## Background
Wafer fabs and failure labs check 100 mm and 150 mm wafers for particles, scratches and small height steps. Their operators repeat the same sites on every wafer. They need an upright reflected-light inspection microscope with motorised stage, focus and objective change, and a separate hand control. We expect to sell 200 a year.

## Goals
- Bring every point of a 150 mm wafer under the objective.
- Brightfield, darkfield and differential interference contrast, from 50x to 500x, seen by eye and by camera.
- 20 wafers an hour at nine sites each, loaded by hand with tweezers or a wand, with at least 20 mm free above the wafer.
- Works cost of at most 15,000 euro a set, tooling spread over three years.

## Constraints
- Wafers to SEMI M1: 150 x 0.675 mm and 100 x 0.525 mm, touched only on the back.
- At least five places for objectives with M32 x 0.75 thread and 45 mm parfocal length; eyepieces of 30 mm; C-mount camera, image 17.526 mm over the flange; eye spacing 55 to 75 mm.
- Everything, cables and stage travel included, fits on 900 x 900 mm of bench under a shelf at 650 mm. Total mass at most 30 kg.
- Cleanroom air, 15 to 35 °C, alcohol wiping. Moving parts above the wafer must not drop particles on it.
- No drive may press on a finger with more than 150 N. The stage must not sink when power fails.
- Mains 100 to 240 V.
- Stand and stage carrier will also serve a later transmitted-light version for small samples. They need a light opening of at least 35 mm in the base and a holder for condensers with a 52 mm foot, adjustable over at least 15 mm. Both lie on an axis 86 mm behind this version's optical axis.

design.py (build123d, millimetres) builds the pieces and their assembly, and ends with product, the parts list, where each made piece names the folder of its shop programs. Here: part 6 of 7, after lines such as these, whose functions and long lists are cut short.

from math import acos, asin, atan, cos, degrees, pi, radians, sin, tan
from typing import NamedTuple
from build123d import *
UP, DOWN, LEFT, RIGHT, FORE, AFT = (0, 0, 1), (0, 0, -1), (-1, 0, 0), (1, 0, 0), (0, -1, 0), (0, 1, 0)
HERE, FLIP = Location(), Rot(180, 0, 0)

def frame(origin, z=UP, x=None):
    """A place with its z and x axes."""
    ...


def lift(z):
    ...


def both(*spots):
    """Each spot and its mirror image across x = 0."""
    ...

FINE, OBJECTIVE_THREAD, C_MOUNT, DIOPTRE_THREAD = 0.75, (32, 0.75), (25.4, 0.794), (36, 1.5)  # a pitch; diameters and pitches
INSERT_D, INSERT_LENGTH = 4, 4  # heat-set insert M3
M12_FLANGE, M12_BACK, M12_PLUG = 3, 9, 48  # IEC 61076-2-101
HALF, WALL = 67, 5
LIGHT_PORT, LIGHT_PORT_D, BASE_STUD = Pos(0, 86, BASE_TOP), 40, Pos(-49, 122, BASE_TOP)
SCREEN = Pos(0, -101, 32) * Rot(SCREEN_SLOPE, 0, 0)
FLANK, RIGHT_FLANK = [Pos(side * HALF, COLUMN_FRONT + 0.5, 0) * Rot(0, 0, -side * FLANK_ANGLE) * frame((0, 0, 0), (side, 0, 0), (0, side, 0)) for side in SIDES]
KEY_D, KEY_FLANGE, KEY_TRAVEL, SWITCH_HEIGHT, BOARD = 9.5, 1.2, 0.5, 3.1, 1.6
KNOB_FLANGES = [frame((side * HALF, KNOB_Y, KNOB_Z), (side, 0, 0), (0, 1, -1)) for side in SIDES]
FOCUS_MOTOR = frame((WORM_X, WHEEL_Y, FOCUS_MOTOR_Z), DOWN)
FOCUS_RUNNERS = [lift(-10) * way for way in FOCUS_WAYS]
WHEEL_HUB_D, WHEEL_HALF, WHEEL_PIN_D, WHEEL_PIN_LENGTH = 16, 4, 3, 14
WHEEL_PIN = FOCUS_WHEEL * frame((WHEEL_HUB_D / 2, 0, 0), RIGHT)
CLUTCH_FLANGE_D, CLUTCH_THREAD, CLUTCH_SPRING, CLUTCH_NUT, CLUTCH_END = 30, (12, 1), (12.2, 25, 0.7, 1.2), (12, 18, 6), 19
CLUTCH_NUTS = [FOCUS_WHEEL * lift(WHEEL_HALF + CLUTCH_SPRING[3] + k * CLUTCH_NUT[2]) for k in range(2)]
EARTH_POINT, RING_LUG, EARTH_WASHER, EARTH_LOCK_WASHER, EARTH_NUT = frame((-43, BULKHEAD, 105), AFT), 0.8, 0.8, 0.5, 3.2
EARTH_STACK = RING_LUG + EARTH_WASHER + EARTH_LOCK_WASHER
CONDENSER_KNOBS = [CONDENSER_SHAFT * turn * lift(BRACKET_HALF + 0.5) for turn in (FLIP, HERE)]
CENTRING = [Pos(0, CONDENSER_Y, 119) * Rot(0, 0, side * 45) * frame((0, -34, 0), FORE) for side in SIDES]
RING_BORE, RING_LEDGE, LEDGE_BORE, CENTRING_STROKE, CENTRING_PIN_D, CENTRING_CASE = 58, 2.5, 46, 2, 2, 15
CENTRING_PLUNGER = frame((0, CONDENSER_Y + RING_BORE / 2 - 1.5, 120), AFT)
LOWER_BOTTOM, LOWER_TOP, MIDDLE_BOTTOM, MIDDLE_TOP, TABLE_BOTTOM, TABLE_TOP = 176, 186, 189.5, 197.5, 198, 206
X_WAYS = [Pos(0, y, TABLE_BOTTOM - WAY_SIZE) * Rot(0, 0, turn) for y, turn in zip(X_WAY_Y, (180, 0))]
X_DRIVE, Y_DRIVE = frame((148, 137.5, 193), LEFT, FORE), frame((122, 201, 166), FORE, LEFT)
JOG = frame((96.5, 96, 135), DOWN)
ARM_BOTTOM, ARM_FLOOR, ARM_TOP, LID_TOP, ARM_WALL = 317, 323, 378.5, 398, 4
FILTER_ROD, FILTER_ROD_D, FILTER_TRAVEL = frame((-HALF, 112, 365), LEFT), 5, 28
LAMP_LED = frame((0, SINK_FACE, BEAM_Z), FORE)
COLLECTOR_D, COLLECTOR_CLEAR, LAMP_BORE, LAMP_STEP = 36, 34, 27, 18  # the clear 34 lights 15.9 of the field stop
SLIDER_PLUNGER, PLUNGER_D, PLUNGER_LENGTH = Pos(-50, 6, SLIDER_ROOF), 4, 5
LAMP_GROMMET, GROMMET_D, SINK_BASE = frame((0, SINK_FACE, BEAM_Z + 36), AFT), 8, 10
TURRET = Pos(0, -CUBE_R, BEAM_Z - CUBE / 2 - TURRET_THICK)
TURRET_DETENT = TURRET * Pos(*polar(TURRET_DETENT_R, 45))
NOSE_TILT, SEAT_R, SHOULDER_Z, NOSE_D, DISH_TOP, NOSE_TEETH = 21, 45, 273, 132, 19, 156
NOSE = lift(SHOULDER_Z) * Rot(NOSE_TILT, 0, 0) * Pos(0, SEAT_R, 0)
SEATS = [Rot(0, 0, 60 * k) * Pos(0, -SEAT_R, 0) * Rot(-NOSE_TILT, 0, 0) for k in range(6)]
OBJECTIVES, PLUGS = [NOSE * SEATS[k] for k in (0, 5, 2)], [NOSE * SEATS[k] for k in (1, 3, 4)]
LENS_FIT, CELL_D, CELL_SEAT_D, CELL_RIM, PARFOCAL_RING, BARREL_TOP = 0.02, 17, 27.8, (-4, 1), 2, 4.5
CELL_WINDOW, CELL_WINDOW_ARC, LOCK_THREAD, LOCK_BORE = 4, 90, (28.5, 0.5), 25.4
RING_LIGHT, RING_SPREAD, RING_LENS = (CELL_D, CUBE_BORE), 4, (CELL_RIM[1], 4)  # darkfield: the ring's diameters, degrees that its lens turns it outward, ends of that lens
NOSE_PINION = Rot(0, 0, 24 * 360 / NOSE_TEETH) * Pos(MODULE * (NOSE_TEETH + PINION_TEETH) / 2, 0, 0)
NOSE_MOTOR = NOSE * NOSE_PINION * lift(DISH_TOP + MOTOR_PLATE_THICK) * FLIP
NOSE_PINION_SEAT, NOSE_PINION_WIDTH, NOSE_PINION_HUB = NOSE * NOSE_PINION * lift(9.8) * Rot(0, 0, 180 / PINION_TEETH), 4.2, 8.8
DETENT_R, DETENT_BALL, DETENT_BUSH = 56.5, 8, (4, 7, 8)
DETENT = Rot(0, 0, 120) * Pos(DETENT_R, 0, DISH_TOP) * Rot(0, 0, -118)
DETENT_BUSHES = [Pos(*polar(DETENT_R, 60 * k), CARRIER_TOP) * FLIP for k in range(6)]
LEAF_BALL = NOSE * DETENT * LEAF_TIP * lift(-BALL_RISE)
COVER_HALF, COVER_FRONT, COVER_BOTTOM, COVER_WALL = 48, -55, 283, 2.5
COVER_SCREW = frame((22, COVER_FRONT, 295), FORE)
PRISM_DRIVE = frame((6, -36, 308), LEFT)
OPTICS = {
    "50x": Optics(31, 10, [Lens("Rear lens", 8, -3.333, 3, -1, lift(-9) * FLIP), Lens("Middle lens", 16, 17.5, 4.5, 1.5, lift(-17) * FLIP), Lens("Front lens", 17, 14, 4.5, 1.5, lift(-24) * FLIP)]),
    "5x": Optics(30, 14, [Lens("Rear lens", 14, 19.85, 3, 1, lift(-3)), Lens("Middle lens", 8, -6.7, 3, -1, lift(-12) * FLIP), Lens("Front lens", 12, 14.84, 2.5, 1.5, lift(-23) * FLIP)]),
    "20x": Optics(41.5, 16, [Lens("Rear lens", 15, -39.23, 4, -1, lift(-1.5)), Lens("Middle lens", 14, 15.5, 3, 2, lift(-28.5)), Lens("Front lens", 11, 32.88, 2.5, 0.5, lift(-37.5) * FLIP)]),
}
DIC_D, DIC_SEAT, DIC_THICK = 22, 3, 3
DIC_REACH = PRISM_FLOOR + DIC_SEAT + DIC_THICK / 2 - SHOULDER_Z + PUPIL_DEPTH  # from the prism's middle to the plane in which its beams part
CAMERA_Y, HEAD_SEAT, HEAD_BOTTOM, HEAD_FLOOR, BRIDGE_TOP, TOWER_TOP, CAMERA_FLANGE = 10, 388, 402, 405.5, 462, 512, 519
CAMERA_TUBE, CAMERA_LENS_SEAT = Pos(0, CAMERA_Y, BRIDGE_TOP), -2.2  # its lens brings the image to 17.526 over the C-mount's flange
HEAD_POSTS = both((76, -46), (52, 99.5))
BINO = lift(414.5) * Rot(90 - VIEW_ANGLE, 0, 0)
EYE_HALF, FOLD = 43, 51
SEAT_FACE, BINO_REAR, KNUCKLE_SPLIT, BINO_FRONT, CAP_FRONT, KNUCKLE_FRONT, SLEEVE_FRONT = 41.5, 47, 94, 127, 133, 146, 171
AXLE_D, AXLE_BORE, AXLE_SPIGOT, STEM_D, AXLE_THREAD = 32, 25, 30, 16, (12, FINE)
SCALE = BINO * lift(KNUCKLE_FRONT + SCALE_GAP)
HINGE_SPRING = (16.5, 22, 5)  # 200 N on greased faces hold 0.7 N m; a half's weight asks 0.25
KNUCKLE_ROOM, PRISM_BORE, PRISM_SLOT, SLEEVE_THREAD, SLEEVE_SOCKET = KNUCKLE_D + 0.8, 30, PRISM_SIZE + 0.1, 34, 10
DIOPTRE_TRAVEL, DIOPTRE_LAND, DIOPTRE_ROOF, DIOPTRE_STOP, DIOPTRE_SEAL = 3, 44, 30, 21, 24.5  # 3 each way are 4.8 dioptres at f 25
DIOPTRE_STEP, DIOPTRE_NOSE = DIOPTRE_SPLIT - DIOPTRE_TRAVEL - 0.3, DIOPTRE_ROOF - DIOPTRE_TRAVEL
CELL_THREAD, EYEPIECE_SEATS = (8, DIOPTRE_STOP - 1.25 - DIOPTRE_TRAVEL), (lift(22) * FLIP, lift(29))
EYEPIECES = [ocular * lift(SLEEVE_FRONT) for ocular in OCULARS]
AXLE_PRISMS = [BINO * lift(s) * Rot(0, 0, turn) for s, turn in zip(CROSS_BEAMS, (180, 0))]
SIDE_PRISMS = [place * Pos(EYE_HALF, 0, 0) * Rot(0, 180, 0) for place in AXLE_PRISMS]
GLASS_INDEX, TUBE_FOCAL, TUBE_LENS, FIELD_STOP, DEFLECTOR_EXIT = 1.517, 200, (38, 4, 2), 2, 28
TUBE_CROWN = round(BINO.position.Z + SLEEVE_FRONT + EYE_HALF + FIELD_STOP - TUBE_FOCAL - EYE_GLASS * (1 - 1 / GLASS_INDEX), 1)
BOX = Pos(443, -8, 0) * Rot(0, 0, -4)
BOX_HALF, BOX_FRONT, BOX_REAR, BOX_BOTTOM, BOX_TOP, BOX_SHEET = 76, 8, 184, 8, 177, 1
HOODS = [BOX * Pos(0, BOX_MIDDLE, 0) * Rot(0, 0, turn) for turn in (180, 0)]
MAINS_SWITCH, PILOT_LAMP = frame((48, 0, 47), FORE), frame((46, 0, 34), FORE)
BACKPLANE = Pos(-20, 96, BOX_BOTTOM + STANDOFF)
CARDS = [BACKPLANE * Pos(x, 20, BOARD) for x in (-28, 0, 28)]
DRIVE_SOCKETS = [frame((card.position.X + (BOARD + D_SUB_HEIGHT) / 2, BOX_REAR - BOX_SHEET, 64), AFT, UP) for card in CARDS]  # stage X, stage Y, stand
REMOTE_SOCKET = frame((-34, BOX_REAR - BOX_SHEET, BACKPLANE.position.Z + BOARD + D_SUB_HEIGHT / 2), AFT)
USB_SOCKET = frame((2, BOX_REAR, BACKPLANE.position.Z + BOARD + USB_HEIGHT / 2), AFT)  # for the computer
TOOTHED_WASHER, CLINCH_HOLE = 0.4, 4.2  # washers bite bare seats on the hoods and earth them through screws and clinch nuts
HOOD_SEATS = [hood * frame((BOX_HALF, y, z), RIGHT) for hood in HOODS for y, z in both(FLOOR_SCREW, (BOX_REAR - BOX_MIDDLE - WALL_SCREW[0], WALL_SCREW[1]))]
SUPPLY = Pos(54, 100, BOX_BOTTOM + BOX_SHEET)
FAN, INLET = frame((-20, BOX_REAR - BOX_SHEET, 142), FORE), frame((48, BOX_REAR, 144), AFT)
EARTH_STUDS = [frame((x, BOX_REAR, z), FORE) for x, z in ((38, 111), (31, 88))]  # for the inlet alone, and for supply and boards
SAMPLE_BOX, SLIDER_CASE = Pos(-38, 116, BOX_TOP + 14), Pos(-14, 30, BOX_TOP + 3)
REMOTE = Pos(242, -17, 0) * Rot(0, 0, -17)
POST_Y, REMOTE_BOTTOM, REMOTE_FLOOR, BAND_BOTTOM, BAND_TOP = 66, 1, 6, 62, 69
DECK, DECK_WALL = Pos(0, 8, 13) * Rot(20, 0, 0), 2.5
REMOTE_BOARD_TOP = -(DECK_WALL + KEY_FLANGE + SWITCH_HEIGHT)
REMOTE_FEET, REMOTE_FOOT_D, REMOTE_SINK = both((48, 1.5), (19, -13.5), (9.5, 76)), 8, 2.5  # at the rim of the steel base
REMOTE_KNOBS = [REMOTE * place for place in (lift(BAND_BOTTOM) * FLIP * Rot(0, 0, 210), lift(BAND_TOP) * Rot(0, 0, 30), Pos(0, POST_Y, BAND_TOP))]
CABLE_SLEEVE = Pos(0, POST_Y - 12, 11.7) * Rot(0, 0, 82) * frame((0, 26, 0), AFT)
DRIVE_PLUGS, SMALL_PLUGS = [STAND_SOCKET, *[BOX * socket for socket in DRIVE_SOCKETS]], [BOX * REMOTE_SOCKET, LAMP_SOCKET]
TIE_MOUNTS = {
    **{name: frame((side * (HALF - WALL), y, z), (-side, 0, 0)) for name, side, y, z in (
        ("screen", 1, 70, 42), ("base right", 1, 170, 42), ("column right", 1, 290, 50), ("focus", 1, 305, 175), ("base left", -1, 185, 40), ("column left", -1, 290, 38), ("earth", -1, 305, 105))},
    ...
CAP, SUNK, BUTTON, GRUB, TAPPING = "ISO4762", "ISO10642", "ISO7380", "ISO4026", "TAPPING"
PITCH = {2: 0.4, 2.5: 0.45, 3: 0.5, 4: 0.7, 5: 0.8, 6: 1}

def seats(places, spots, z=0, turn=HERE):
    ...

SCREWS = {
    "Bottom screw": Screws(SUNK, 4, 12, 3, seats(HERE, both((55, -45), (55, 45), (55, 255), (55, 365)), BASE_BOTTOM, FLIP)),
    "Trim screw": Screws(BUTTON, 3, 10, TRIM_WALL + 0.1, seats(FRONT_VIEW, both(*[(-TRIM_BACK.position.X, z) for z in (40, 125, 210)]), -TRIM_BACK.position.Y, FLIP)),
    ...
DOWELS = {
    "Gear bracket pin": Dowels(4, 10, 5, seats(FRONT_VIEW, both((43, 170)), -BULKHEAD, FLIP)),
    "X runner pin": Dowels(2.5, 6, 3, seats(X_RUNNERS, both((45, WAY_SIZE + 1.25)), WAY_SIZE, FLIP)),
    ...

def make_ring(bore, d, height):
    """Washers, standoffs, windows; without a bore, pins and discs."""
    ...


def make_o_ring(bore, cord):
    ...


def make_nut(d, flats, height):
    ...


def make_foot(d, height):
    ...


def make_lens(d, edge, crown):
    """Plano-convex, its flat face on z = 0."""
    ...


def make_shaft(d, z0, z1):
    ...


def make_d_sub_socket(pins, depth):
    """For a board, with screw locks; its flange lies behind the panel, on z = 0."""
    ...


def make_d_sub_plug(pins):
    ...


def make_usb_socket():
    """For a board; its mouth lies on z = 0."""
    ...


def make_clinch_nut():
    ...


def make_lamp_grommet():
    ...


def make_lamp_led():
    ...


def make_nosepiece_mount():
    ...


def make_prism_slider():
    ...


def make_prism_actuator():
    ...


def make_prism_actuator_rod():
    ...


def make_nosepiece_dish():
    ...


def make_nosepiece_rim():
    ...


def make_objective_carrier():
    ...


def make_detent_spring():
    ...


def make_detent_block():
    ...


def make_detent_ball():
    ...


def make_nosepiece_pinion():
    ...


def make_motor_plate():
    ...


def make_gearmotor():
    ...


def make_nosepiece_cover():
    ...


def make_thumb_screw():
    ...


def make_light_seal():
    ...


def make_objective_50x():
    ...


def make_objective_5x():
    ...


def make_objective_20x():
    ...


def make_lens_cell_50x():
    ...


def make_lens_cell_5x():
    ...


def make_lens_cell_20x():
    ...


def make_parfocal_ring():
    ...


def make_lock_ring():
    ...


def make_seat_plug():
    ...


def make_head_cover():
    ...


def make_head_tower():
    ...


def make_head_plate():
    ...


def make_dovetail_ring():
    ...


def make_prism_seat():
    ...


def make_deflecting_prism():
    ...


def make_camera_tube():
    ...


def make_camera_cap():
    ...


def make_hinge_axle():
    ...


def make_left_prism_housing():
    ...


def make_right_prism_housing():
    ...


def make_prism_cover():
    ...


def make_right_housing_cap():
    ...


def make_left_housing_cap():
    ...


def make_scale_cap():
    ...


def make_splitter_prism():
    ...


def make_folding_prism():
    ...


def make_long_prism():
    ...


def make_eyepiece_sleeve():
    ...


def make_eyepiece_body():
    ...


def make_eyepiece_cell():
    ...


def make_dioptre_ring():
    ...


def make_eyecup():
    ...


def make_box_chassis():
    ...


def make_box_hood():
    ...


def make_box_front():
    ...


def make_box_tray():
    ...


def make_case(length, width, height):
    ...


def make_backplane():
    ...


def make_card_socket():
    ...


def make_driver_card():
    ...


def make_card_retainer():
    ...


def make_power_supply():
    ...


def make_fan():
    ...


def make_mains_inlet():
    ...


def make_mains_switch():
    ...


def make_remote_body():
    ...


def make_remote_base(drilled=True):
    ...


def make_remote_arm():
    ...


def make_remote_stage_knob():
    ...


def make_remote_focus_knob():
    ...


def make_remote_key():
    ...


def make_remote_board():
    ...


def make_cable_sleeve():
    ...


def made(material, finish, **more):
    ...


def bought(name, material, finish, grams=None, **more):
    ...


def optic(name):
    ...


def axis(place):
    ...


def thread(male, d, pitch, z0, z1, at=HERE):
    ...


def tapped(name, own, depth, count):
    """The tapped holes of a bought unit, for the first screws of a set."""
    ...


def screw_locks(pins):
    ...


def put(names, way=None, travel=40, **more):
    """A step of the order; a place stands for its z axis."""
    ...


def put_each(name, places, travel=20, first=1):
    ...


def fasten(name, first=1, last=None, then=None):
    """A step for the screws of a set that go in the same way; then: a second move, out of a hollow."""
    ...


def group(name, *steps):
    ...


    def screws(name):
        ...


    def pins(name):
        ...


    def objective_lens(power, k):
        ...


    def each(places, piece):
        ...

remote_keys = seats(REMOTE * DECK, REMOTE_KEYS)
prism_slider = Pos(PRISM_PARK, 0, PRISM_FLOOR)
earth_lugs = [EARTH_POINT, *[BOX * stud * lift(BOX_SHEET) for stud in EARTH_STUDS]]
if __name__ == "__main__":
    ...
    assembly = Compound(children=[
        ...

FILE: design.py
        LAMP_LED * make_lamp_led(),  # Lamp LED-1
        LAMP_GROMMET * make_lamp_grommet(),  # Lamp grommet-1
        HERE * make_nosepiece_mount(),  # Nosepiece mount-1
        prism_slider * make_prism_slider(),  # Prism slider-1
        prism_slider * lift(DIC_SEAT) * make_ring(0, DIC_D, DIC_THICK),  # DIC prism-1
        PRISM_DRIVE * make_prism_actuator(),  # Prism actuator-1
        PRISM_DRIVE * make_prism_actuator_rod(),  # Prism actuator rod-1
        NOSE * make_nosepiece_dish(),  # Nosepiece dish-1
        NOSE * make_nosepiece_rim(),  # Nosepiece rim-1
        NOSE * make_objective_carrier(),  # Objective carrier-1
        NOSE_PINION_SEAT * make_nosepiece_pinion(),  # Nosepiece pinion-1
        NOSE * NOSE_PINION * make_motor_plate(),  # Motor plate-1
        NOSE * DETENT * make_detent_block(),  # Detent block-1
        NOSE * DETENT * make_detent_spring(),  # Detent spring-1
        LEAF_BALL * make_detent_ball(),  # Detent ball-1
        *each([NOSE * bush for bush in DETENT_BUSHES], make_ring(*DETENT_BUSH)),  # Detent bush
        NOSE_MOTOR * make_gearmotor(),  # Gearmotor-1
        NOSE_MOTOR * make_shaft(4, -12, 13),  # Gearmotor shaft-1
        HERE * make_nosepiece_cover(),  # Nosepiece cover-1
        COVER_SCREW * make_thumb_screw(),  # Thumb screw-1
        HERE * make_light_seal(),  # Light seal-1
        OBJECTIVES[0] * make_objective_50x(),  # Objective 50x-1
        OBJECTIVES[1] * make_objective_5x(),  # Objective 5x-1
        OBJECTIVES[2] * make_objective_20x(),  # Objective 20x-1
        *each([place * lift(RING_LENS[0]) for place in OBJECTIVES], make_ring(CELL_D + 0.1, 25, RING_LENS[1] - RING_LENS[0])),  # Ring lens
        *each([place * lift(CELL_RIM[0] - PARFOCAL_RING) for place in OBJECTIVES], make_parfocal_ring()),  # Parfocal ring
        *each([place * lift(CELL_RIM[1]) for place in OBJECTIVES], make_lock_ring()),  # Lock ring
        OBJECTIVES[0] * make_lens_cell_50x(),  # Lens cell 50x-1
        OBJECTIVES[1] * make_lens_cell_5x(),  # Lens cell 5x-1
        OBJECTIVES[2] * make_lens_cell_20x(),  # Lens cell 20x-1
        OBJECTIVES[0] * objective_lens("50x", 0),  # Rear lens 50x-1
        OBJECTIVES[0] * objective_lens("50x", 1),  # Middle lens 50x-1
        OBJECTIVES[0] * objective_lens("50x", 2),  # Front lens 50x-1
        OBJECTIVES[1] * objective_lens("5x", 0),  # Rear lens 5x-1
        OBJECTIVES[1] * objective_lens("5x", 1),  # Middle lens 5x-1
        OBJECTIVES[1] * objective_lens("5x", 2),  # Front lens 5x-1
        OBJECTIVES[2] * objective_lens("20x", 0),  # Rear lens 20x-1
        OBJECTIVES[2] * objective_lens("20x", 1),  # Middle lens 20x-1
        OBJECTIVES[2] * objective_lens("20x", 2),  # Front lens 20x-1
        *each(PLUGS, make_seat_plug()),  # Seat plug
        lift(LID_TOP) * make_dovetail_ring(),  # Dovetail ring-1
        lift(TUBE_CROWN + sum(TUBE_LENS[1:])) * FLIP * make_lens(*TUBE_LENS),  # Tube lens-1
        HERE * make_head_plate(),  # Head plate-1
        HERE * make_prism_seat(),  # Prism seat-1
        HERE * make_deflecting_prism(),  # Deflecting prism-1
        HERE * make_head_cover(),  # Head cover-1
        *each(seats(HERE, HEAD_POSTS, HEAD_FLOOR, FLIP), make_ring(3, INSERT_D, -INSERT_LENGTH)),  # Head cover insert
        HERE * make_head_tower(),  # Head tower-1
        CAMERA_TUBE * make_camera_tube(),  # Camera tube-1
        CAMERA_TUBE * lift(CAMERA_LENS_SEAT) * FLIP * make_lens(22, 4, 0.8),  # Camera lens-1
        Pos(0, CAMERA_Y, CAMERA_FLANGE) * make_camera_cap(),  # Camera cap-1
        BINO * make_hinge_axle(),  # Hinge axle-1
        BINO * make_left_prism_housing(),  # Left prism housing-1
        BINO * make_right_prism_housing(),  # Right prism housing-1
        BINO * make_prism_cover(),  # Prism cover-1
        BINO * make_left_housing_cap(),  # Left housing cap-1
        BINO * make_right_housing_cap(),  # Right housing cap-1
        SCALE * FLIP * make_ring(*HINGE_SPRING),  # Hinge washer-1
        SCALE * make_scale_cap(),  # Scale cap-1
        *each([AXLE_PRISMS[0], SIDE_PRISMS[0]], make_folding_prism()),  # Folding prism
        AXLE_PRISMS[1] * make_splitter_prism(),  # Splitter prism-1
        SIDE_PRISMS[1] * make_long_prism(),  # Long prism-1
        *each(EYEPIECES, make_eyepiece_sleeve()),  # Eyepiece sleeve
        *each(EYEPIECES, make_eyepiece_body()),  # Eyepiece body
        *each(EYEPIECES, make_dioptre_ring()),  # Dioptre ring
        *each(EYEPIECES, make_eyepiece_cell()),  # Eyepiece cell
        *each([place * lift(DIOPTRE_SEAL) for place in EYEPIECES], make_o_ring(42.2, 1)),  # Dioptre O-ring
        *each([place * seat for place in EYEPIECES for seat in EYEPIECE_SEATS], make_lens(28, 4, 3)),  # Eyepiece lens
        *each(EYEPIECES, make_eyecup()),  # Eyecup
        BOX * make_box_chassis(),  # Box chassis-1
        *each(HOODS, make_box_hood()),  # Box hood
        *each(HOOD_SEATS, make_ring(3.2, 6, TOOTHED_WASHER)),  # Hood washer
        *each([seat * lift(-2 * BOX_SHEET) * FLIP for seat in HOOD_SEATS], make_clinch_nut()),  # Hood nut
        BOX * make_box_front(),  # Box front-1
        BOX * make_box_tray(),  # Box tray-1
        *each(seats(BOX, both((36, 21), (36, 168)), BOX_BOTTOM), make_foot(22, BOX_BOTTOM)),  # Box foot
        BOX * BACKPLANE * make_backplane(),  # Backplane-1
        *each([BOX * card for card in CARDS], make_card_socket()),  # Card socket
        *each([BOX * card * frame((-BOARD / 2, 0, 0), RIGHT) for card in CARDS], make_driver_card()),  # Driver card
        *each([BOX * socket for socket in DRIVE_SOCKETS], make_d_sub_socket(15, 16)),  # Drive socket
        BOX * REMOTE_SOCKET * make_d_sub_socket(9, 16),  # Remote socket-1
        BOX * USB_SOCKET * make_usb_socket(),  # USB socket-1

        *each(DRIVE_PLUGS, make_d_sub_plug(15)),  # Drive plug
        *each(SMALL_PLUGS, make_d_sub_plug(9)),  # Small plug
        BOX * make_card_retainer(),  # Card retainer-1
        BOX * SUPPLY * make_power_supply(),  # Power supply-1
        BOX * FAN * make_fan(),  # Fan-1
        BOX * INLET * make_mains_inlet(),  # Mains inlet-1
        BOX * MAINS_SWITCH * make_mains_switch(),  # Mains switch-1
        BOX * MAINS_SWITCH * lift(-BOX_FRONT) * FLIP * make_nut(12, 15, 3),  # Switch nut-1
        BOX * MAINS_SWITCH * make_shaft(9, -3, 5),  # Mains button-1
        BOX * PILOT_LAMP * lift(-6) * make_lens(5, 6.1, 2.4),  # Pilot lamp-1
        *each([BOX * stud for stud in EARTH_STUDS], make_ring(0, 4, 12)),  # Earth stud
        *each([lug * lift(EARTH_STACK + k * EARTH_NUT) for k in range(2) for lug in earth_lugs[1:]], make_nut(4, 7, EARTH_NUT)),  # Earth nut
        BOX * SAMPLE_BOX * make_case(56, 40, 14),  # Sample box-1
        BOX * SLIDER_CASE * make_case(80, 32, 15),  # Filter case-1
        REMOTE * make_remote_body(),  # Remote body-1
        REMOTE * make_remote_base(),  # Remote base-1
        *each(seats(REMOTE, REMOTE_FEET, REMOTE_BOTTOM), make_foot(REMOTE_FOOT_D, REMOTE_BOTTOM)),  # Remote foot
        REMOTE * make_remote_arm(),  # Remote arm-1
        *each(REMOTE_KNOBS[:2], make_remote_stage_knob()),  # Remote stage knob
        REMOTE_KNOBS[2] * make_remote_focus_knob(),  # Remote focus knob-1
        *each(remote_keys, make_remote_key()),  # Remote key
        REMOTE * DECK * lift(REMOTE_BOARD_TOP - BOARD) * make_remote_board(),  # Remote board-1
        REMOTE * CABLE_SLEEVE * make_cable_sleeve(),  # Cable sleeve-1
        *pins("Gear bracket pin"),  # Gear bracket pin
        *pins("X runner pin"),  # X runner pin
        *pins("Y runner pin"),  # Y runner pin
        *pins("Lid pin"),  # Lid pin
        *pins("Nosepiece pin"),  # Nosepiece pin
        *pins("Stop mount pin"),  # Stop mount pin
        *pins("Lens stand pin"),  # Lens stand pin
        *pins("Cube pin"),  # Cube pin
        *screws("Bottom screw"),  # Bottom screw
        *screws("Trim screw"),  # Trim screw
        *screws("Cover screw"),  # Cover screw
        *screws("Column plate screw"),  # Column plate screw
        *screws("Rear panel screw"),  # Rear panel screw
        *screws("Stand board screw"),  # Stand board screw
        *screws("Screen housing screw"),  # Screen housing screw
        *screws("Bezel screw"),  # Bezel screw
        *screws("Key holder screw"),  # Key holder screw
        *screws("Base key screw"),  # Base key screw
        *screws("Flank key screw"),  # Flank key screw
        *screws("Flange screw"),  # Flange screw
        *screws("Focus encoder screw"),  # Focus encoder screw
        *screws("Focus way screw"),  # Focus way screw
        *screws("Focus preload screw"),  # Focus preload screw
        *screws("Focus runner screw"),  # Focus runner screw
        *screws("Focus rack screw"),  # Focus rack screw
        *screws("Gear bracket screw"),  # Gear bracket screw
        *screws("Gear bearing screw"),  # Gear bearing screw
        *screws("Focus motor screw"),  # Focus motor screw
        *screws("Worm screw"),  # Worm screw
        *screws("Worm stay screw"),  # Worm stay screw
        *screws("Focus limit screw"),  # Focus limit screw
        *screws("Earth screw"),  # Earth screw
        *screws("Guide screw"),  # Guide screw
        *screws("Bracket clamp screw"),  # Bracket clamp screw
        *screws("Condenser rack screw"),  # Condenser rack screw
        *screws("Condenser knob screw"),  # Condenser knob screw
        *screws("Condenser clamp screw"),  # Condenser clamp screw
        *screws("Stage screw"),  # Stage screw
        *screws("X runner screw"),  # X runner screw
        *screws("Y runner screw"),  # Y runner screw
        *screws("X way screw"),  # X way screw
        *screws("Y way screw"),  # Y way screw
        *screws("X preload screw"),  # X preload screw
        *screws("Y preload screw"),  # Y preload screw
        *screws("X motor screw"),  # X motor screw
        *screws("Y motor screw"),  # Y motor screw
        *screws("X bearing screw"),  # X bearing screw
        *screws("Y bearing screw"),  # Y bearing screw
        *screws("X block screw"),  # X block screw
        *screws("Y block screw"),  # Y block screw
        *screws("X carrier screw"),  # X carrier screw
        *screws("Y carrier screw"),  # Y carrier screw
        *screws("Stage encoder screw"),  # Stage encoder screw
        *screws("X limit screw"),  # X limit screw
        *screws("Y limit screw"),  # Y limit screw
        *screws("Loop arm screw"),  # Loop arm screw
        *screws("Socket plate screw"),  # Socket plate screw
        *screws("Junction screw"),  # Junction screw
        *screws("Plug screw"),  # Plug screw
        *screws("Riser screw"),  # Riser screw
        *screws("Illuminator screw"),  # Illuminator screw
        *screws("Lid screw"),  # Lid screw
        *screws("Keeper screw"),  # Keeper screw
        *screws("Stop mount screw"),  # Stop mount screw
        *screws("Lens stand screw"),  # Lens stand screw
        *screws("Stop motor screw"),  # Stop motor screw
        *screws("Stop disc screw"),  # Stop disc screw
        *screws("Cube screw"),  # Cube screw
        *screws("Turret motor screw"),  # Turret motor screw
        *screws("Stool screw"),  # Stool screw
        *screws("Turret pinion screw"),  # Turret pinion screw
        *screws("Filter holder screw"),  # Filter holder screw
        *screws("Lamp tube screw"),  # Lamp tube screw
        *screws("Lamp house screw"),  # Lamp house screw
        *screws("Heat sink screw"),  # Heat sink screw
        *screws("LED screw"),  # LED screw
        *screws("Nosepiece screw"),  # Nosepiece screw
        *screws("Dish screw"),  # Dish screw
        *screws("Motor plate screw"),  # Motor plate screw
        *screws("Detent screw"),  # Detent screw
        *screws("Detent ball screw"),  # Detent ball screw
        *screws("Gearmotor screw"),  # Gearmotor screw
        *screws("Nosepiece pinion screw"),  # Nosepiece pinion screw
        *screws("Actuator screw"),  # Actuator screw
        *screws("Stop sensor screw"),  # Stop sensor screw
        *screws("Turret sensor screw"),  # Turret sensor screw
        *screws("Nosepiece sensor screw"),  # Nosepiece sensor screw
        *screws("Prism sensor screw"),  # Prism sensor screw
        *screws("Head clamp screw"),  # Head clamp screw
        *screws("Dovetail screw"),  # Dovetail screw
        *screws("Prism seat screw"),  # Prism seat screw
        *screws("Head cover screw"),  # Head cover screw
        *screws("Axle screw"),  # Axle screw
        *screws("Fold stop screw"),  # Fold stop screw
        *screws("Scale cap screw"),  # Scale cap screw
        *screws("Dioptre stop screw"),  # Dioptre stop screw
        *screws("Eyepiece screw"),  # Eyepiece screw
        *screws("Hood screw"),  # Hood screw
        *screws("Box front screw"),  # Box front screw
        *screws("Tray screw"),  # Tray screw
        *screws("Supply screw"),  # Supply screw
        *screws("Backplane screw"),  # Backplane screw
        *screws("Card retainer screw"),  # Card retainer screw
        *screws("Fan screw"),  # Fan screw
        *screws("Inlet screw"),  # Inlet screw
        *screws("Remote base screw"),  # Remote base screw
        *screws("Remote board screw"),  # Remote board screw
        *screws("Remote arm screw"),  # Remote arm screw
        *screws("Remote encoder screw"),  # Remote encoder screw
    ])

    ALU, CAST, NYLON, BRASS, SHEET, STAINLESS, STEEL = "aluminium 6061-T6", "aluminium A356", "PA12", "brass C360", "steel DC01", "stainless steel 303", "steel C45"
    WHITE, RED, BLACK, ANODISED, PLASTIC = "#ece9e4 paint", "#b52428 paint", "#1d1e23 paint", "#1f2024 anodised aluminium", "black plastic"
    objective_lenses = [(power, lens) for power in OPTICS for lens in OPTICS[power].lenses]
    pieces = {
        "Stand": made(CAST, WHITE),
        "Bottom plate": made("mild steel S235", "zinc steel"),
        "Foot": {"bought": "FOOT 20x5"},
        "Column plate": made(SHEET, WHITE),
        "Rear panel": made(SHEET, WHITE),
        "Stand board": made("FR4", "green plastic"),
        "Standoff": {"bought": "STANDOFF M3x8"},
        "Stand socket": bought("D-sub 15 board connector, pins, upright, M3 screw locks", "PBT-GF30", "nickel", 9, threads=screw_locks(15)),
        "Lamp socket": bought("D-sub 9 board socket, upright, M3 screw locks", "PBT-GF30", "nickel", 7, threads=screw_locks(9)),
        "Earth washer": {"bought": "ISO7089 M4"},
        "Earth lock washer": bought("serrated lock washer DIN 6798 A 4.3", "spring steel", "zinc steel"),
        "Tie mount": bought("self-adhesive cable tie mount 13 x 13", "PA6", PLASTIC, 0.3),
        "Hall switch": bought("flat Hall-effect proximity sensor 23x10x3, 5 V 5 mA, open collector, with leads", "PBT-GF30", PLASTIC, 1.5),
        "Limit magnet": {"bought": "MAGNET 6x3"},
        "Home magnet": {"bought": "MAGNET 6x3"},
        "Index magnet": {"bought": "MAGNET 10x3"},
        "Left flank": made("ABS", WHITE),
        "Right flank": made("ABS", WHITE),
        "Left trim": made("ABS", RED),
        "Right trim": made("ABS", RED),
        "Screen housing": made(NYLON, WHITE),
        "Screen bezel": made(NYLON, "#c9c8cf paint"),
        "Touchscreen": bought("touchscreen display 6 inch 5 V 2 W", "glass", "#060608 plastic", 180),
        "Key": made(NYLON, PLASTIC),
        "Key switch": bought("tactile switch 6x6x3.1 12 V 50 mA", "PA6", PLASTIC, 0.2),
        "Key switch plunger": bought("tactile switch 6x6x3.1 12 V 50 mA", "PA6", PLASTIC),
        "Base key board": made("FR4", "green plastic"),
        "Flank key board": made("FR4", "green plastic"),
        "Key holder": made(NYLON, PLASTIC),
        "Port cap": made(ALU, WHITE),
        "Base stud": made(STAINLESS, "stainless steel", threads=[thread(True, 4, 0.7, 0, -5)]),
        "Knob flange": made(ALU, WHITE),
        "Encoder grommet": bought("sleeve grommet 2.6 for a hole of 6, 12 long", "silicone", "black rubber", 0.4),
        "Shaft bearing inner": {"bought": "BEARING 686"},
        "Shaft bearing outer": {"bought": "BEARING 686"},
        "Knob shaft": made(STAINLESS, "stainless steel"),
        "Focus knob": made("ABS", "#1d1e23 plastic"),
        "Focus encoder": bought("hollow-shaft optical encoder with clamp hub 6 mm, 1000 lines, 5 V", "PA6", PLASTIC, 6),
        "Focus encoder rotor": bought("hollow-shaft optical encoder with clamp hub 6 mm, 1000 lines, 5 V", ALU, "aluminium", 2),
        "Focus way": bought("crossed roller guide 4 mm, rails 160 and 120", "bearing steel 100Cr6", "steel"),
        "Focus runner": bought("crossed roller guide 4 mm, rails 160 and 120", "bearing steel 100Cr6", "steel", threads=tapped("Focus runner screw", FOCUS_RUNNERS[0], 10.8, 2)),
        "Focus slide": made(ALU, ANODISED),
        "Focus rack": made(STEEL, "blackened steel"),
        "Gear bracket": made(ALU, "aluminium"),
        "Gear bearing inner": {"bought": "BEARING 608"},
        "Gear bearing outer": {"bought": "BEARING 608"},
        "Gear spacer": made(BRASS, "brass"),
        "Gear bearing plate": made("stainless steel 304", "stainless steel"),
        "Focus pinion": made(STEEL, "blackened steel"),
        "Worm wheel": made(BRASS, "brass"),
        "Wheel pin": {"bought": f"ISO2338 {WHEEL_PIN_D}x{WHEEL_PIN_LENGTH}"},
        "Clutch hub": made(STEEL, "blackened steel", threads=[thread(True, *CLUTCH_THREAD, WHEEL_HALF - 1, CLUTCH_END)]),
        "Clutch spring": bought("disc spring DIN 2093 C 25, 25 x 12.2 x 0.7, free 1.6, 470 N at 1.2", "spring steel", "blackened steel"),
        "Clutch nut": {"bought": "ISO4035 M12x1"},
        "Worm": made(STAINLESS, "stainless steel"),
        "Worm stay": made(ALU, "aluminium"),
        "Focus motor": bought("stepper motor NEMA 17 x 34, 24 V 1 A 0.25 N m", "mild steel S235", "blackened steel", 212, threads=tapped("Focus motor screw", FOCUS_MOTOR, 4.8, 4)),
        "Focus motor shaft": bought("stepper motor NEMA 17 x 34, 24 V 1 A 0.25 N m", STEEL, "steel"),
        "Stage bracket": made(ALU, WHITE),
        "Condenser guide": made(BRASS, "nickel"),
        "Condenser holder": made(ALU, ANODISED, threads=[thread(False, 4, 0.7, 0, -6, place) for place in CENTRING] + [thread(False, PLUNGER_D, PITCH[PLUNGER_D], 1.5, 6.5, CENTRING_PLUNGER)]),
        "Condenser rack": made(BRASS, "brass"),
        "Condenser stop pin": {"bought": "ISO2338 3x24"},
        "Condenser pinion": made(STAINLESS, "stainless steel"),
        "Condenser shaft": made(STAINLESS, "stainless steel"),
        "Condenser knob": made(ALU, ANODISED),
        "Friction washer": bought("wave spring washer 6.4 x 12, strip 0.15, 25 N at 0.5", "spring steel", "blackened steel"),
        "Centring screw": made("free-cutting steel 11SMnPb30", "blackened steel", threads=[thread(True, 4, 0.7, 1, -8)]),
        "Centring plunger": bought("spring plunger M4 x 15, pin 2, stroke 2, 5 to 16 N", STAINLESS, "stainless steel", 1, threads=[thread(True, PLUNGER_D, PITCH[PLUNGER_D], 0, CENTRING_CASE)]),
        "Centring plunger pin": bought("spring plunger M4 x 15, pin 2, stroke 2, 5 to 16 N", STAINLESS, "stainless steel"),
        "Stage base": made(ALU, ANODISED, threads=[thread(False, 10, 1, LOWER_BOTTOM, LOWER_TOP, Pos(JOG.position.X, JOG.position.Y, 0))]),
        "Stage saddle": made(ALU, ANODISED),
        "Stage table": made(ALU, ANODISED),
        "Wafer holder": made(ALU, "aluminium"),
        "Wafer": bought("silicon wafer 100 x 0.525", "glass", "#4fb89c paint", 9.6, prop=True),
        "Stage way": bought("crossed roller guide 2 mm, rails 210", "bearing steel 100Cr6", "steel", threads=tapped("X way screw", X_WAYS[0], 5.8, 4)),
        "Stage runner": bought("crossed roller guide 2 mm, rails 210", "bearing steel 100Cr6", "steel"),
        "Stage stop pin": {"bought": "ISO2338 4x10"},
        "Motor block": made(ALU, ANODISED),
        "Screw spacer": made(BRASS, "brass"),
        "Screw bearing plate": made("stainless steel 304", "stainless steel"),
        "Stepper": bought("stepper motor NEMA 8 x 30, 24 V 0.6 A 0.02 N m", "mild steel S235", "blackened steel", 56, threads=tapped("X motor screw", X_DRIVE, 3.2, 4)),
        "Stepper shaft": bought("stepper motor NEMA 8 x 30, 24 V 0.6 A 0.02 N m", STEEL, "steel"),
        "Coupling": bought("clamp beam coupling 12x20, bores 4", ALU, "aluminium", 5),
        "Screw bearing inner": {"bought": "BEARING 684"},
        "Screw bearing outer": {"bought": "BEARING 684"},
        "Lead screw": bought("lead screw 6x2 with preloaded nut", STAINLESS, "stainless steel", 38),
        "Lead nut": bought("lead screw 6x2 with preloaded nut", "acetal (POM)", PLASTIC, 3, threads=[thread(True, 10, FINE, 0, 10)]),
        "X nut carrier": made(ALU, ANODISED, threads=[thread(False, 10, FINE, 0, 10)]),
        "Y nut carrier": made(ALU, ANODISED, threads=[thread(False, 10, FINE, 0, 10)]),
        "Stage stalk": made(ALU, ANODISED, threads=[thread(True, 10, 1, 0, -8.5, lift(JOG.position.Z - LOWER_BOTTOM))]),
        "Encoder": bought("optical rotary encoder 12 mm 5 V, D-shaft 6", "PA6", PLASTIC, 5),
        "Encoder shaft": bought("optical rotary encoder 12 mm 5 V, D-shaft 6", STAINLESS, "stainless steel", 4),
        "Stage knob": made(NYLON, "#b4aea6 paint"),
        "Loop arm": made(SHEET, BLACK),
        "Socket plate": made(SHEET, BLACK),
        "Junction cover": made(NYLON, PLASTIC),
        **{f"{letter} socket": bought(f"M12 panel connector, {pins} pins, solder cups", "PA6", "nickel", 9, threads=[thread(True, 12, 1, 0, -M12_BACK), thread(True, 12, 1, M12_FLANGE, 13)]) for letter, pins in (("X", 8), ("Y", 12))},
        "Socket nut": bought("panel nut M12 x 1", STAINLESS, "stainless steel", threads=[thread(False, 12, 1, 0, 3)]),
        **{f"{letter} plug": bought(f"M12 cable plug, {pins} poles", "TPU", PLASTIC, 14, threads=[thread(False, 12, 1, 5, 13)]) for letter, pins in (("X", 8), ("Y", 12))},
        "Riser": made(ALU, WHITE),
        "Illuminator housing": made(CAST, WHITE, threads=[thread(False, 6, FINE, 0, -13, TURRET), thread(False, 10, FINE, 0, -ARM_WALL, FILTER_ROD), thread(False, PLUNGER_D, PITCH[PLUNGER_D], -7, -13, TURRET_DETENT)]),
        "Illuminator lid": made(ALU, WHITE),
        "Turret door": made(NYLON, WHITE),
        "Magnet": {"bought": "MAGNET 4x3"},
        "Analyzer slider": made(ALU, ANODISED),
        "Analyzer": optic("glass polarizer 25 x 1.2"),
        "Slider keeper": made(SHEET, "blackened steel"),
        "Slider plunger": bought("press-in spring plunger 4 x 5, ball 3, 3 N", STAINLESS, "stainless steel", 0.3),
        "Slider plunger ball": bought("press-in spring plunger 4 x 5, ball 3, 3 N", "bearing steel 100Cr6", "chrome", 0.1),
        "Window ring": made(ALU, WHITE),
        "Window glass": bought("dark filter glass 20 x 2", "glass", "#10131f plastic"),
        "Filter collar": bought("nylon washer 10.5 x 17 x 1", "PA6", PLASTIC),
        "Filter bush": made(BRASS, "nickel", threads=[thread(True, 10, FINE, 0, -ARM_WALL)]),
        "Filter gland": made(BRASS, "brass"),
        "Filter O-ring": {"bought": "ORING 4.6x1"},
        "Filter rod": made(STAINLESS, "stainless steel"),
        "Filter knob": made("acetal (POM)", PLASTIC),
        "Filter holder": made(NYLON, PLASTIC),
        "Filter insert": {"bought": "INSERT M3x4"},
        "Filter": optic("daylight filter glass 20 x 2"),
        "Stop mount": made(ALU, ANODISED),
        "Stop disc": made(ALU, ANODISED),
        "Aperture disc": made(ALU, ANODISED),
        "Relay lens": optic("plano-convex lens 20, f 60"),
        "Lens stand": made(ALU, ANODISED),
        "Field lens": optic("plano-convex lens 26, f 125"),
        "Reflector turret": made(ALU, ANODISED),
        "Hub bearing inner": {"bought": "BEARING 6800"},
        "Hub bearing outer": {"bought": "BEARING 6800"},
        "Hub spacer": made(BRASS, "brass"),
        "Inner spacer": made(BRASS, "brass"),
        "Pivot stud": made(STAINLESS, "stainless steel", threads=[thread(True, 6, FINE, 0, -5)]),
        "Turret plunger": bought("ball plunger M4 x 12, ball 2.5, 1 N", STAINLESS, "stainless steel", 0.8, threads=[thread(True, PLUNGER_D, PITCH[PLUNGER_D], -0.6, -12.6)]),
        "Turret plunger ball": bought("ball plunger M4 x 12, ball 2.5, 1 N", "bearing steel 100Cr6", "chrome"),
        "Reflector cube": made(ALU, ANODISED),
        "Cube hood": made(NYLON, PLASTIC),
        "Half mirror": optic("plate beam splitter 25 x 35 x 1"),
        "Ring mirror": bought("darkfield ring mirror 25 x 35 x 1", "glass", "chrome"),
        "Polarizer": optic("glass polarizer 25 x 1"),
        "Turret pinion": made(BRASS, "brass"),
        "Motor stool": made(ALU, ANODISED),
        "Lamp tube": made(ALU, ANODISED),
        "Collector lens": optic(f"aspheric collector lens {COLLECTOR_D}, f 26"),
        "Lamp house": made("aluminium 5052-H32", BLACK),
        "Heat sink": made("aluminium 6063-T6", ANODISED),
        "Lamp grommet": bought("strain relief grommet 4.5 for a hole of 8", "silicone", "black rubber", 1),
        "Lamp LED": bought("white power LED module 3.3 V 10 W", ALU, "aluminium", 3),
        "Nosepiece mount": made(ALU, ANODISED, threads=[thread(False, 3, 0.5, -COVER_WALL, -11, COVER_SCREW)]),
        "Prism slider": made(BRASS, "brass", threads=[thread(False, 3, 0.5, 30, 40, prism_slider.inverse() * PRISM_DRIVE)]),
        "DIC prism": optic(f"quartz Nomarski prism {DIC_D} x {DIC_THICK}, interference plane {DIC_REACH} from its middle"),
        "Prism actuator": bought("captive linear stepper actuator 15 mm, 12 V 0.2 A, stroke 28, 10 N", "mild steel S235", "steel", 28),
        "Prism actuator rod": bought("captive linear stepper actuator 15 mm, 12 V 0.2 A, stroke 28, 10 N", STAINLESS, "stainless steel", 4, threads=[thread(True, 3, 0.5, 30, 35)]),
        "Nosepiece dish": made(ALU, WHITE, threads=[thread(False, 6, FINE, 14, DISH_TOP)]),
        "Nosepiece rim": made(NYLON, WHITE),
        "Objective carrier": made("aluminium 7075-T6", "aluminium", threads=[thread(False, *OBJECTIVE_THREAD, 0, 6, seat) for seat in SEATS]),
        "Nosepiece pinion": made(BRASS, "brass"),
        "Motor plate": made(ALU, ANODISED),
        "Gearmotor": bought("DC gear motor 16 mm, 24 V 2 W, 29:1, 0.05 N m, 200 rpm", "mild steel S235", "steel", 36, threads=tapped("Gearmotor screw", NOSE_MOTOR, 4, 2)),
        "Gearmotor shaft": bought("DC gear motor 16 mm, 24 V 2 W, 29:1, 0.05 N m, 200 rpm", STEEL, "steel", 3),
        "Detent block": made(ALU, "aluminium"),
        "Detent bush": bought("hardened bush DIN 179, 4 x 7 x 8", "bearing steel 100Cr6", "steel"),
        "Detent spring": made("stainless spring steel 301", "stainless steel", flexible=True),
        "Detent ball": bought("hardened ball 8 with a flat, tapped M2", "bearing steel 100Cr6", "chrome", threads=tapped("Detent ball screw", LEAF_BALL, 4.1, 1)),
        "Nosepiece cover": made(NYLON, WHITE),
        "Thumb screw": made("free-cutting steel 11SMnPb30", "blackened steel", threads=[thread(True, 3, 0.5, 0, -8)]),
        "Light seal": made("foam", "black rubber"),
        **{f"Objective {power}": made(BRASS, "chrome", threads=[thread(True, *OBJECTIVE_THREAD, 0, BARREL_TOP), thread(False, *LOCK_THREAD, CELL_RIM[1] - 0.5, BARREL_TOP)]) for power in OPTICS},
        "Parfocal ring": made(BRASS, "brass"),
        "Lock ring": made(BRASS, "blackened steel", threads=[thread(True, *LOCK_THREAD, 0, BARREL_TOP - CELL_RIM[1])]),
        "Ring lens": optic("toric darkfield ring lens 25 x 17.1 x 3, f 50, 4 degrees outward"),
        **{f"Lens cell {power}": made(BRASS, "blackened steel") for power in OPTICS},
        **{f"{lens.name} {power}": optic(f"cemented lens group {lens.d}, f {lens.focal}") for power, lens in objective_lenses},
        "Seat plug": made("acetal (POM)", PLASTIC, threads=[thread(True, *OBJECTIVE_THREAD, 0, 4)]),
        "Dovetail ring": made(STAINLESS, "stainless steel"),
        "Tube lens": optic("tube lens doublet 38, f 200"),
        "Head plate": made(ALU, WHITE),
        "Prism seat": made(ALU, ANODISED, threads=[thread(False, 27, 1, BRIDGE_TOP - 10, BRIDGE_TOP, Pos(0, CAMERA_Y, 0))]),
        "Deflecting prism": optic("deflecting and beam-splitting prism, 30 degrees, camera beam offset by 10 in 46.5 of glass"),
        "Head cover": made("ABS", WHITE),
        "Head cover insert": {"bought": "INSERT M3x4"},
        "Head tower": made(NYLON, WHITE),
        "Camera tube": made(ALU, ANODISED, threads=[thread(True, 27, 1, 0, -8), thread(True, *C_MOUNT, 0, 4, lift(CAMERA_FLANGE - BRIDGE_TOP))]),
        "Camera lens": optic("reducing doublet 22, f 190, 0.58x"),
        "Camera cap": made("acetal (POM)", PLASTIC, threads=[thread(False, *C_MOUNT, 0, 5)]),
        "Hinge axle": made("free-cutting steel 11SMnPb30", "nickel", threads=[thread(True, *AXLE_THREAD, 0, 4.5, BINO.inverse() * SCALE)]),
        "Left prism housing": made(ALU, WHITE, threads=[thread(False, SLEEVE_THREAD, FINE, BINO_FRONT - SLEEVE_SOCKET, BINO_FRONT, Pos(-EYE_HALF, 0, 0))]),
        "Right prism housing": made(ALU, WHITE, threads=[thread(False, SLEEVE_THREAD, FINE, BINO_FRONT - SLEEVE_SOCKET, BINO_FRONT, Pos(EYE_HALF, 0, 0))]),
        "Prism cover": made(NYLON, WHITE),
        "Left housing cap": made(NYLON, WHITE),
        "Right housing cap": made(NYLON, WHITE),
        "Hinge washer": bought("multi-turn wave spring washer 16.5 x 22, free 9, 200 N at 5", "spring steel", "blackened steel", 3),
        "Scale cap": made(ALU, "aluminium", threads=[thread(False, *AXLE_THREAD, 0, 5.8)]),
        "Folding prism": optic("right-angle prism 24 x 24 x 33.5, flat entry and exit, one end rounded"),
        "Splitter prism": optic("cemented 50:50 beam splitter 24 x 24 x 33.5, flat entry and exits, one end rounded"),
        "Long prism": optic("right-angle prism 24 x 24 x 33.5 with a cemented compensating block of 24, flat entry and exit"),
        "Eyepiece sleeve": made(ALU, ANODISED, threads=[thread(True, 34, FINE, -13, -4, lift(CAP_FRONT - SLEEVE_FRONT))]),
        "Eyepiece body": made(ALU, ANODISED, threads=[thread(False, *DIOPTRE_THREAD, 4.5, DIOPTRE_NOSE)]),
        "Dioptre ring": made(ALU, ANODISED),
        "Eyepiece cell": made(ALU, ANODISED, threads=[thread(True, *DIOPTRE_THREAD, *CELL_THREAD)]),
        "Dioptre O-ring": {"bought": "ORING 42.2x1"},
        "Eyepiece lens": optic("eyepiece doublet 28, f 42"),
        "Eyecup": made("rubber", "black rubber"),
        "Box chassis": made(SHEET, BLACK),
        "Box hood": made(SHEET, BLACK),
        "Hood washer": bought("serrated lock washer DIN 6798 A 3.2", "spring steel", "zinc steel"),
        "Hood nut": {"bought": "CLINCH M3"},
        "Box front": made(NYLON, "#2c2d31 paint"),
        "Box tray": made(NYLON, RED),
        "Box foot": {"bought": "FOOT 22x8"},
        "Backplane": made("FR4", "green plastic"),
        "Card socket": bought("card edge socket 2 x 22, pitch 2.54", "PBT-GF30", PLASTIC, 8),
        "Driver card": made("FR4", "green plastic"),
        "Drive socket": bought("D-sub 15 board socket, right-angled, M3 screw locks", "PBT-GF30", "nickel", 11, threads=screw_locks(15)),
        "Remote socket": bought("D-sub 9 board socket, right-angled, M3 screw locks", "PBT-GF30", "nickel", 9, threads=screw_locks(9)),
        "USB socket": bought("USB-B board socket, right-angled", "PBT-GF30", "nickel", 3),
        "Drive plug": bought("D-sub 15 cable plug with hood", "ABS", PLASTIC, 18),
        "Small plug": bought("D-sub 9 cable plug with hood", "ABS", PLASTIC, 14),
        "Card retainer": made(NYLON, PLASTIC),
        "Power supply": bought("enclosed power supply 100-240 V to 24 V 100 W, finger-proof terminals", ALU, "aluminium", 340, threads=tapped("Supply screw", BOX * SUPPLY, 5, 2)),
        "Fan": bought("fan 60 x 15, 24 V 1.5 W", "PBT-GF30", PLASTIC, 35, threads=tapped("Fan screw", BOX * FAN, 15, 4)),
        "Mains inlet": bought("mains inlet C14 with fuse 250 V 2 A", "PA6", PLASTIC, 18),
        "Mains switch": bought("latching push switch M12, 250 V 3 A", "PA6", PLASTIC, 9, threads=[thread(True, 12, FINE, 0, -14)]),
        "Switch nut": bought("panel nut M12 x 0.75", "PA6", PLASTIC, threads=[thread(False, 12, FINE, 0, 3)]),
        "Mains button": bought("latching push switch M12, 250 V 3 A", "PA6", "#5c6a66 plastic", 1),
        "Pilot lamp": bought("green indicator LED 5 mm 24 V", "PC", "#6f9a7a plastic", 0.4),
        "Earth stud": {"bought": "STUD M4x12"},
        "Earth nut": {"bought": "ISO4032 M4"},
        "Sample box": bought("sample box 56 x 40 x 14", "PP", "white plastic", 10, prop=True),
        "Filter case": bought("filter case 80 x 32 x 15", "PP", PLASTIC, 14, prop=True),
        "Remote body": made(NYLON, BLACK),
        "Remote base": made("mild steel S235", BLACK),
        "Remote foot": {"bought": f"FOOT {REMOTE_FOOT_D}x{REMOTE_BOTTOM}"},
        "Remote arm": made(NYLON, RED),
        "Remote stage knob": made("ABS", "#1d1e23 plastic"),
        "Remote focus knob": made("ABS", "#1d1e23 plastic"),
        "Remote key": made(NYLON, "#55575c paint"),
        "Remote board": made("FR4", "green plastic"),
        "Cable sleeve": bought("cable bend sleeve 4.5", "rubber", "black rubber", 2),
        **{name: {"bought": f"{s.standard} {'' if s.standard == TAPPING else 'M'}{s.d}x{s.length}"} for name, s in SCREWS.items()},
        **{name: {"bought": f"ISO2338 {pin.d}x{pin.length}"} for name, pin in DOWELS.items()},
    }
    pieces["Stand"]["threads"] = [thread(False, 4, 0.7, 0, -WALL, BASE_STUD)]
    pieces["Hood screw"]["finish"] = pieces["Heat sink screw"]["finish"] = pieces["Bracket clamp screw"]["finish"] = "blackened steel"
    for name, piece in pieces.items():
        if "bought" not in piece:
            piece["folder"] = name.lower().replace(" ", "_")

    def stage_drive(letter, k, place, *more):
        """The steps that build one lead screw drive on the bench. The bearings go onto the screw by their inner rings, then into the block by their outer ones."""
        one, near, far = f"{k}-{k}", f"{2 * k - 1}-{2 * k - 1}", f"{2 * k}-{2 * k}"
        return group(
            f"{letter} screw",
            put(f"Lead screw {one}, Lead nut {one}"),
            put(f"{letter} nut carrier", place * FLIP, 160),
            *more,
            put(f"Screw bearing plate {one}", place * FLIP),
            put(f"Screw bearing outer {far}, Screw bearing inner {far}", place * FLIP),
            put(f"Screw spacer {one}", place * FLIP),
            put(f"Screw bearing outer {near}, Screw bearing inner {near}", place * FLIP),
        ), group(
            f"{letter} drive",
            put(f"Motor block {one}"),
            put(f"@{letter} screw", place),
            *fasten(f"{letter} bearing screw"),
            put(f"Coupling {one}", place * FLIP),
            put(f"Stepper {one}, Stepper shaft {one}", place * FLIP),
            *fasten(f"{letter} motor screw"),
        )

    def fill_hub(k, way):
        upper, lower = [f"Hub bearing outer {n}-{n}, Hub bearing inner {n}-{n}" for n in (2 * k, 2 * k - 1)]
        return [put(names, way) for names in (upper, f"Hub spacer {k}-{k}, Inner spacer {k}-{k}", lower)]

    def objective(power, k, place):
        deepest_first = sorted(OPTICS[power].lenses, key=lambda lens: lens.seat.position.Z * axis(lens.seat)[2])
        lenses = [put(f"{lens.name} {power}", place * lens.seat, 60) for lens in deepest_first]
        return [
            group(f"{power} cell", put(f"Lens cell {power}"), *lenses, put(f"Ring lens {k}-{k}", place)),
            group(f"Objective {power}", put(f"Objective {power}"), put(f"Parfocal ring {k}-{k}", place), put(f"@{power} cell", place, 60), put(f"Lock ring {k}-{k}", place)),
            put(f"@Objective {power}", place * FLIP, 8),
        ]

    def eyepiece(k, hand):
        one = f"{k}-{k}"
        return [
            group(f"{hand} cell", put(f"Eyepiece cell {one}"), *put_each("Eyepiece lens", [BINO * seat for seat in EYEPIECE_SEATS], 30, 2 * k - 1)),
            group(
                f"{hand} eyepiece", put(f"Eyepiece body {one}"), put(f"Dioptre O-ring {one}", BINO), put(f"@{hand} cell", BINO),
                *fasten("Dioptre stop screw", k, k), put(f"Dioptre ring {one}", BINO), put(f"Eyecup {one}", BINO),
            ),
            put(f"@{hand} eyepiece", BINO), *fasten("Eyepiece screw", k, k),
        ]

    def moves(place, *steps):
        """Straight moves given in a place's own frame."""
        return [[round(v, 3) for v in (place * Pos(*step)).position - place.position] for step in steps]

    mounts = list(TIE_MOUNTS.values())
    order = [
        put("Stand"), *put_each("Tie mount", mounts[:9], 8), put("Tie mount 13-13", DOWN, 8), put("Tie mount 22-22", RIGHT, 8),
        put("Hall switch 2", FORE), *fasten("Focus limit screw"), put("Earth washer", AFT), put("Earth lock washer", AFT), *fasten("Earth screw"),
        group("slide", put("Focus slide"), put("Limit magnet 2", AFT), put("Focus way 1-1, Focus runner 1-1", AFT), put("Focus way 2-2, Focus runner 2-2", AFT), *fasten("Focus runner screw"), put("Focus rack", AFT), *fasten("Focus rack screw")),
        put("@slide", FORE), *fasten("Focus way screw"), put("Focus preload screw", RIGHT, 35), put("Gear bracket pin", AFT, 12),
        put("Column plate", FORE, 30), *fasten("Column plate screw"),
        group("flank keys", put("Flank key board"), put("Key switch 8-10, Key switch plunger 8-10", FLANK)),
        group("left flank", put("Left flank"), put("Key 8-10", FLANK * FLIP, 12), put("@flank keys", FLANK * FLIP, 12), *fasten("Flank key screw"), put("Left trim", AFT, 180)),
        group("right flank", put("Right flank"), put("Right trim", AFT, 180)),
        put("@left flank", LEFT), put("@right flank", RIGHT), *fasten("Cover screw", then=(0, 150, 0)), *fasten("Trim screw"),
        group("pinion", put("Focus pinion"), put("Gear bearing outer, Gear bearing inner", AFT), put("Gear spacer", AFT), put("Gear bearing outer 2-2, Gear bearing inner 2-2", AFT)),
        group(
            "gearbox", put("Gear bracket"), put("@pinion", FORE, 50),
            put("Gear bearing plate", FORE), *fasten("Gear bearing screw"),
            put("Clutch hub", AFT), put("Wheel pin", WHEEL_PIN, 20),
            put("Worm wheel", AFT), put("Clutch spring", AFT), *put_each("Clutch nut", CLUTCH_NUTS), put("Worm", LEFT),
            put("Focus motor, Focus motor shaft", UP), *fasten("Focus motor screw"),
            group("worm stay", put("Worm stay"), put("Screw bearing outer 5-5, Screw bearing inner 5-5", UP)), put("@worm stay", DOWN), *fasten("Worm stay screw"), *fasten("Worm screw"),
        ),
        put("@gearbox", AFT, 160), *fasten("Gear bracket screw"),
        put("Knob shaft", RIGHT, 200), *put_each("Knob flange", KNOB_FLANGES, 60), *fasten("Flange screw"), put("Encoder grommet", RIGHT, 60),
        put("Shaft bearing outer 1-1, Shaft bearing inner 1-1", LEFT, 60), put("Shaft bearing outer 2-2, Shaft bearing inner 2-2", RIGHT, 60),
        put("Focus encoder, Focus encoder rotor", RIGHT, 60), *fasten("Focus encoder screw"),
        put("Key 7", RIGHT, 12),
        group("base keys", put("Base key board"), put("Key switch 7, Key switch plunger 7", LEFT), put("Key holder", RIGHT), *fasten("Base key screw")),
        put("@base keys", path=[[12, 0, 0], [0, 0, -80]]), *fasten("Key holder screw"),
        put("Screen housing", SCREEN, 50), *fasten("Screen housing screw"), put("Touchscreen", SCREEN), put("Screen bezel", SCREEN), *fasten("Bezel screw"),
        put("Base stud", UP, 12), put("Port cap", UP, 12),
        *put_each("Focus knob", KNOB_FLANGES, 60), put("Bottom plate", DOWN), *fasten("Bottom screw"), put("Foot 4", DOWN),
        group(
            "condenser holder", put("Condenser holder"), put("Condenser rack", AFT), put("Condenser rack screw", path=[[0, -45, 0], [0, 0, 70]]),
            put("Centring plunger, Centring plunger pin", FORE, 85), *put_each("Centring screw", CENTRING), *fasten("Condenser clamp screw"),
        ),
        group(
            "stage bracket", put("Stage bracket"), put("Condenser guide 2", FORE, 60), *fasten("Guide screw"),
            put("@condenser holder", DOWN, 80), put("Condenser stop pin", FORE), put("Condenser pinion", AFT, 60), put("Condenser shaft", RIGHT, 120),
            *put_each("Friction washer", CONDENSER_KNOBS), *put_each("Condenser knob", CONDENSER_KNOBS), *fasten("Condenser knob screw"),
        ),
        put("@stage bracket", UP, 80), *fasten("Bracket clamp screw"),
        *stage_drive("X", 1, X_DRIVE), *stage_drive("Y", 2, Y_DRIVE, put("Limit magnet 5-5", LEFT)),
        group("saddle", put("Stage saddle"), put("Stage stop pin 1-1", UP), put("Stage stop pin 2-2, Y runner pin", DOWN), put("Hall switch 3-4", UP), *fasten("X limit screw"), put("Loop arm", DOWN), *fasten("Loop arm screw")),
        group("stage base", put("Stage base"), put("Hall switch 5-6", RIGHT), *fasten("Y limit screw")),
        group(
            "stage", put("Stage table"), put("Limit magnet 3-4, X runner pin", DOWN),
            put("Stage way 1-1, Stage runner 1-1", DOWN), put("Stage way 2-2, Stage runner 2-2", DOWN), *fasten("X runner screw"), put("@saddle", DOWN), *fasten("X way screw"), *fasten("X preload screw"),
            put("Stage way 3-3, Stage runner 3-3", DOWN), put("Stage way 4-4, Stage runner 4-4", DOWN), *fasten("Y runner screw"),
            put("@X drive", AFT), *fasten("X block screw"), *fasten("X carrier screw"), put("@stage base", DOWN), *fasten("Y way screw"), *fasten("Y preload screw"),
            put("@Y drive", DOWN), *fasten("Y block screw"), *fasten("Y carrier screw"),
            put("Stage stalk", DOWN), put("Encoder, Encoder shaft", DOWN), *fasten("Stage encoder screw"), put("Stage knob", DOWN),
            put("Tie mount 10-12", DOWN),
            put("Socket plate", AFT), *fasten("Socket plate screw"), put("X socket, Y socket", AFT), put("Tie mount 23-23", FORE, 8), put("Socket nut 2", FORE, 12),
            put("Junction cover", FORE), *fasten("Junction screw"),
        ),
        put("@stage", UP, 80), *fasten("Stage screw"), put("Wafer holder", UP, 10), put("Wafer", UP, 10),
        put("Riser", UP), *fasten("Riser screw"),
        group("objective carrier", put("Objective carrier"), *fill_hub(2, NOSE * FLIP), put("Index magnet, Home magnet 5-9, Detent bush 6", NOSE)),
        group("prism slider", put("Prism slider"), put("DIC prism", UP), put("Home magnet 4-4", FORE)),

        group("detent", put("Detent spring"), put("Detent ball", LEAF_BALL * FLIP), *fasten("Detent ball screw")),
        group("nosepiece drive", put("Motor plate"), put("Gearmotor, Gearmotor shaft", NOSE), *fasten("Gearmotor screw"), put("Nosepiece pinion", NOSE_MOTOR), *fasten("Nosepiece pinion screw")),
        group(
            "nosepiece", put("Nosepiece mount"), put("Nosepiece pin", UP), put("Hall switch 11-11", FORE), *fasten("Prism sensor screw"), put("@prism slider", UP), put("Prism actuator, Prism actuator rod", RIGHT, 80), *fasten("Actuator screw"),
            put("Nosepiece dish", NOSE * FLIP), *fasten("Dish screw"), put("@objective carrier", NOSE * FLIP), put("Pivot stud 2-2", NOSE * FLIP),
            put("Nosepiece rim", NOSE * FLIP), put("@nosepiece drive", NOSE), *fasten("Motor plate screw"),
            put("Detent block", NOSE), put("@detent", NOSE), *fasten("Detent screw"),
            put("Hall switch 10-10", NOSE), *fasten("Nosepiece sensor screw"), put("Light seal", AFT, 80),
        ),
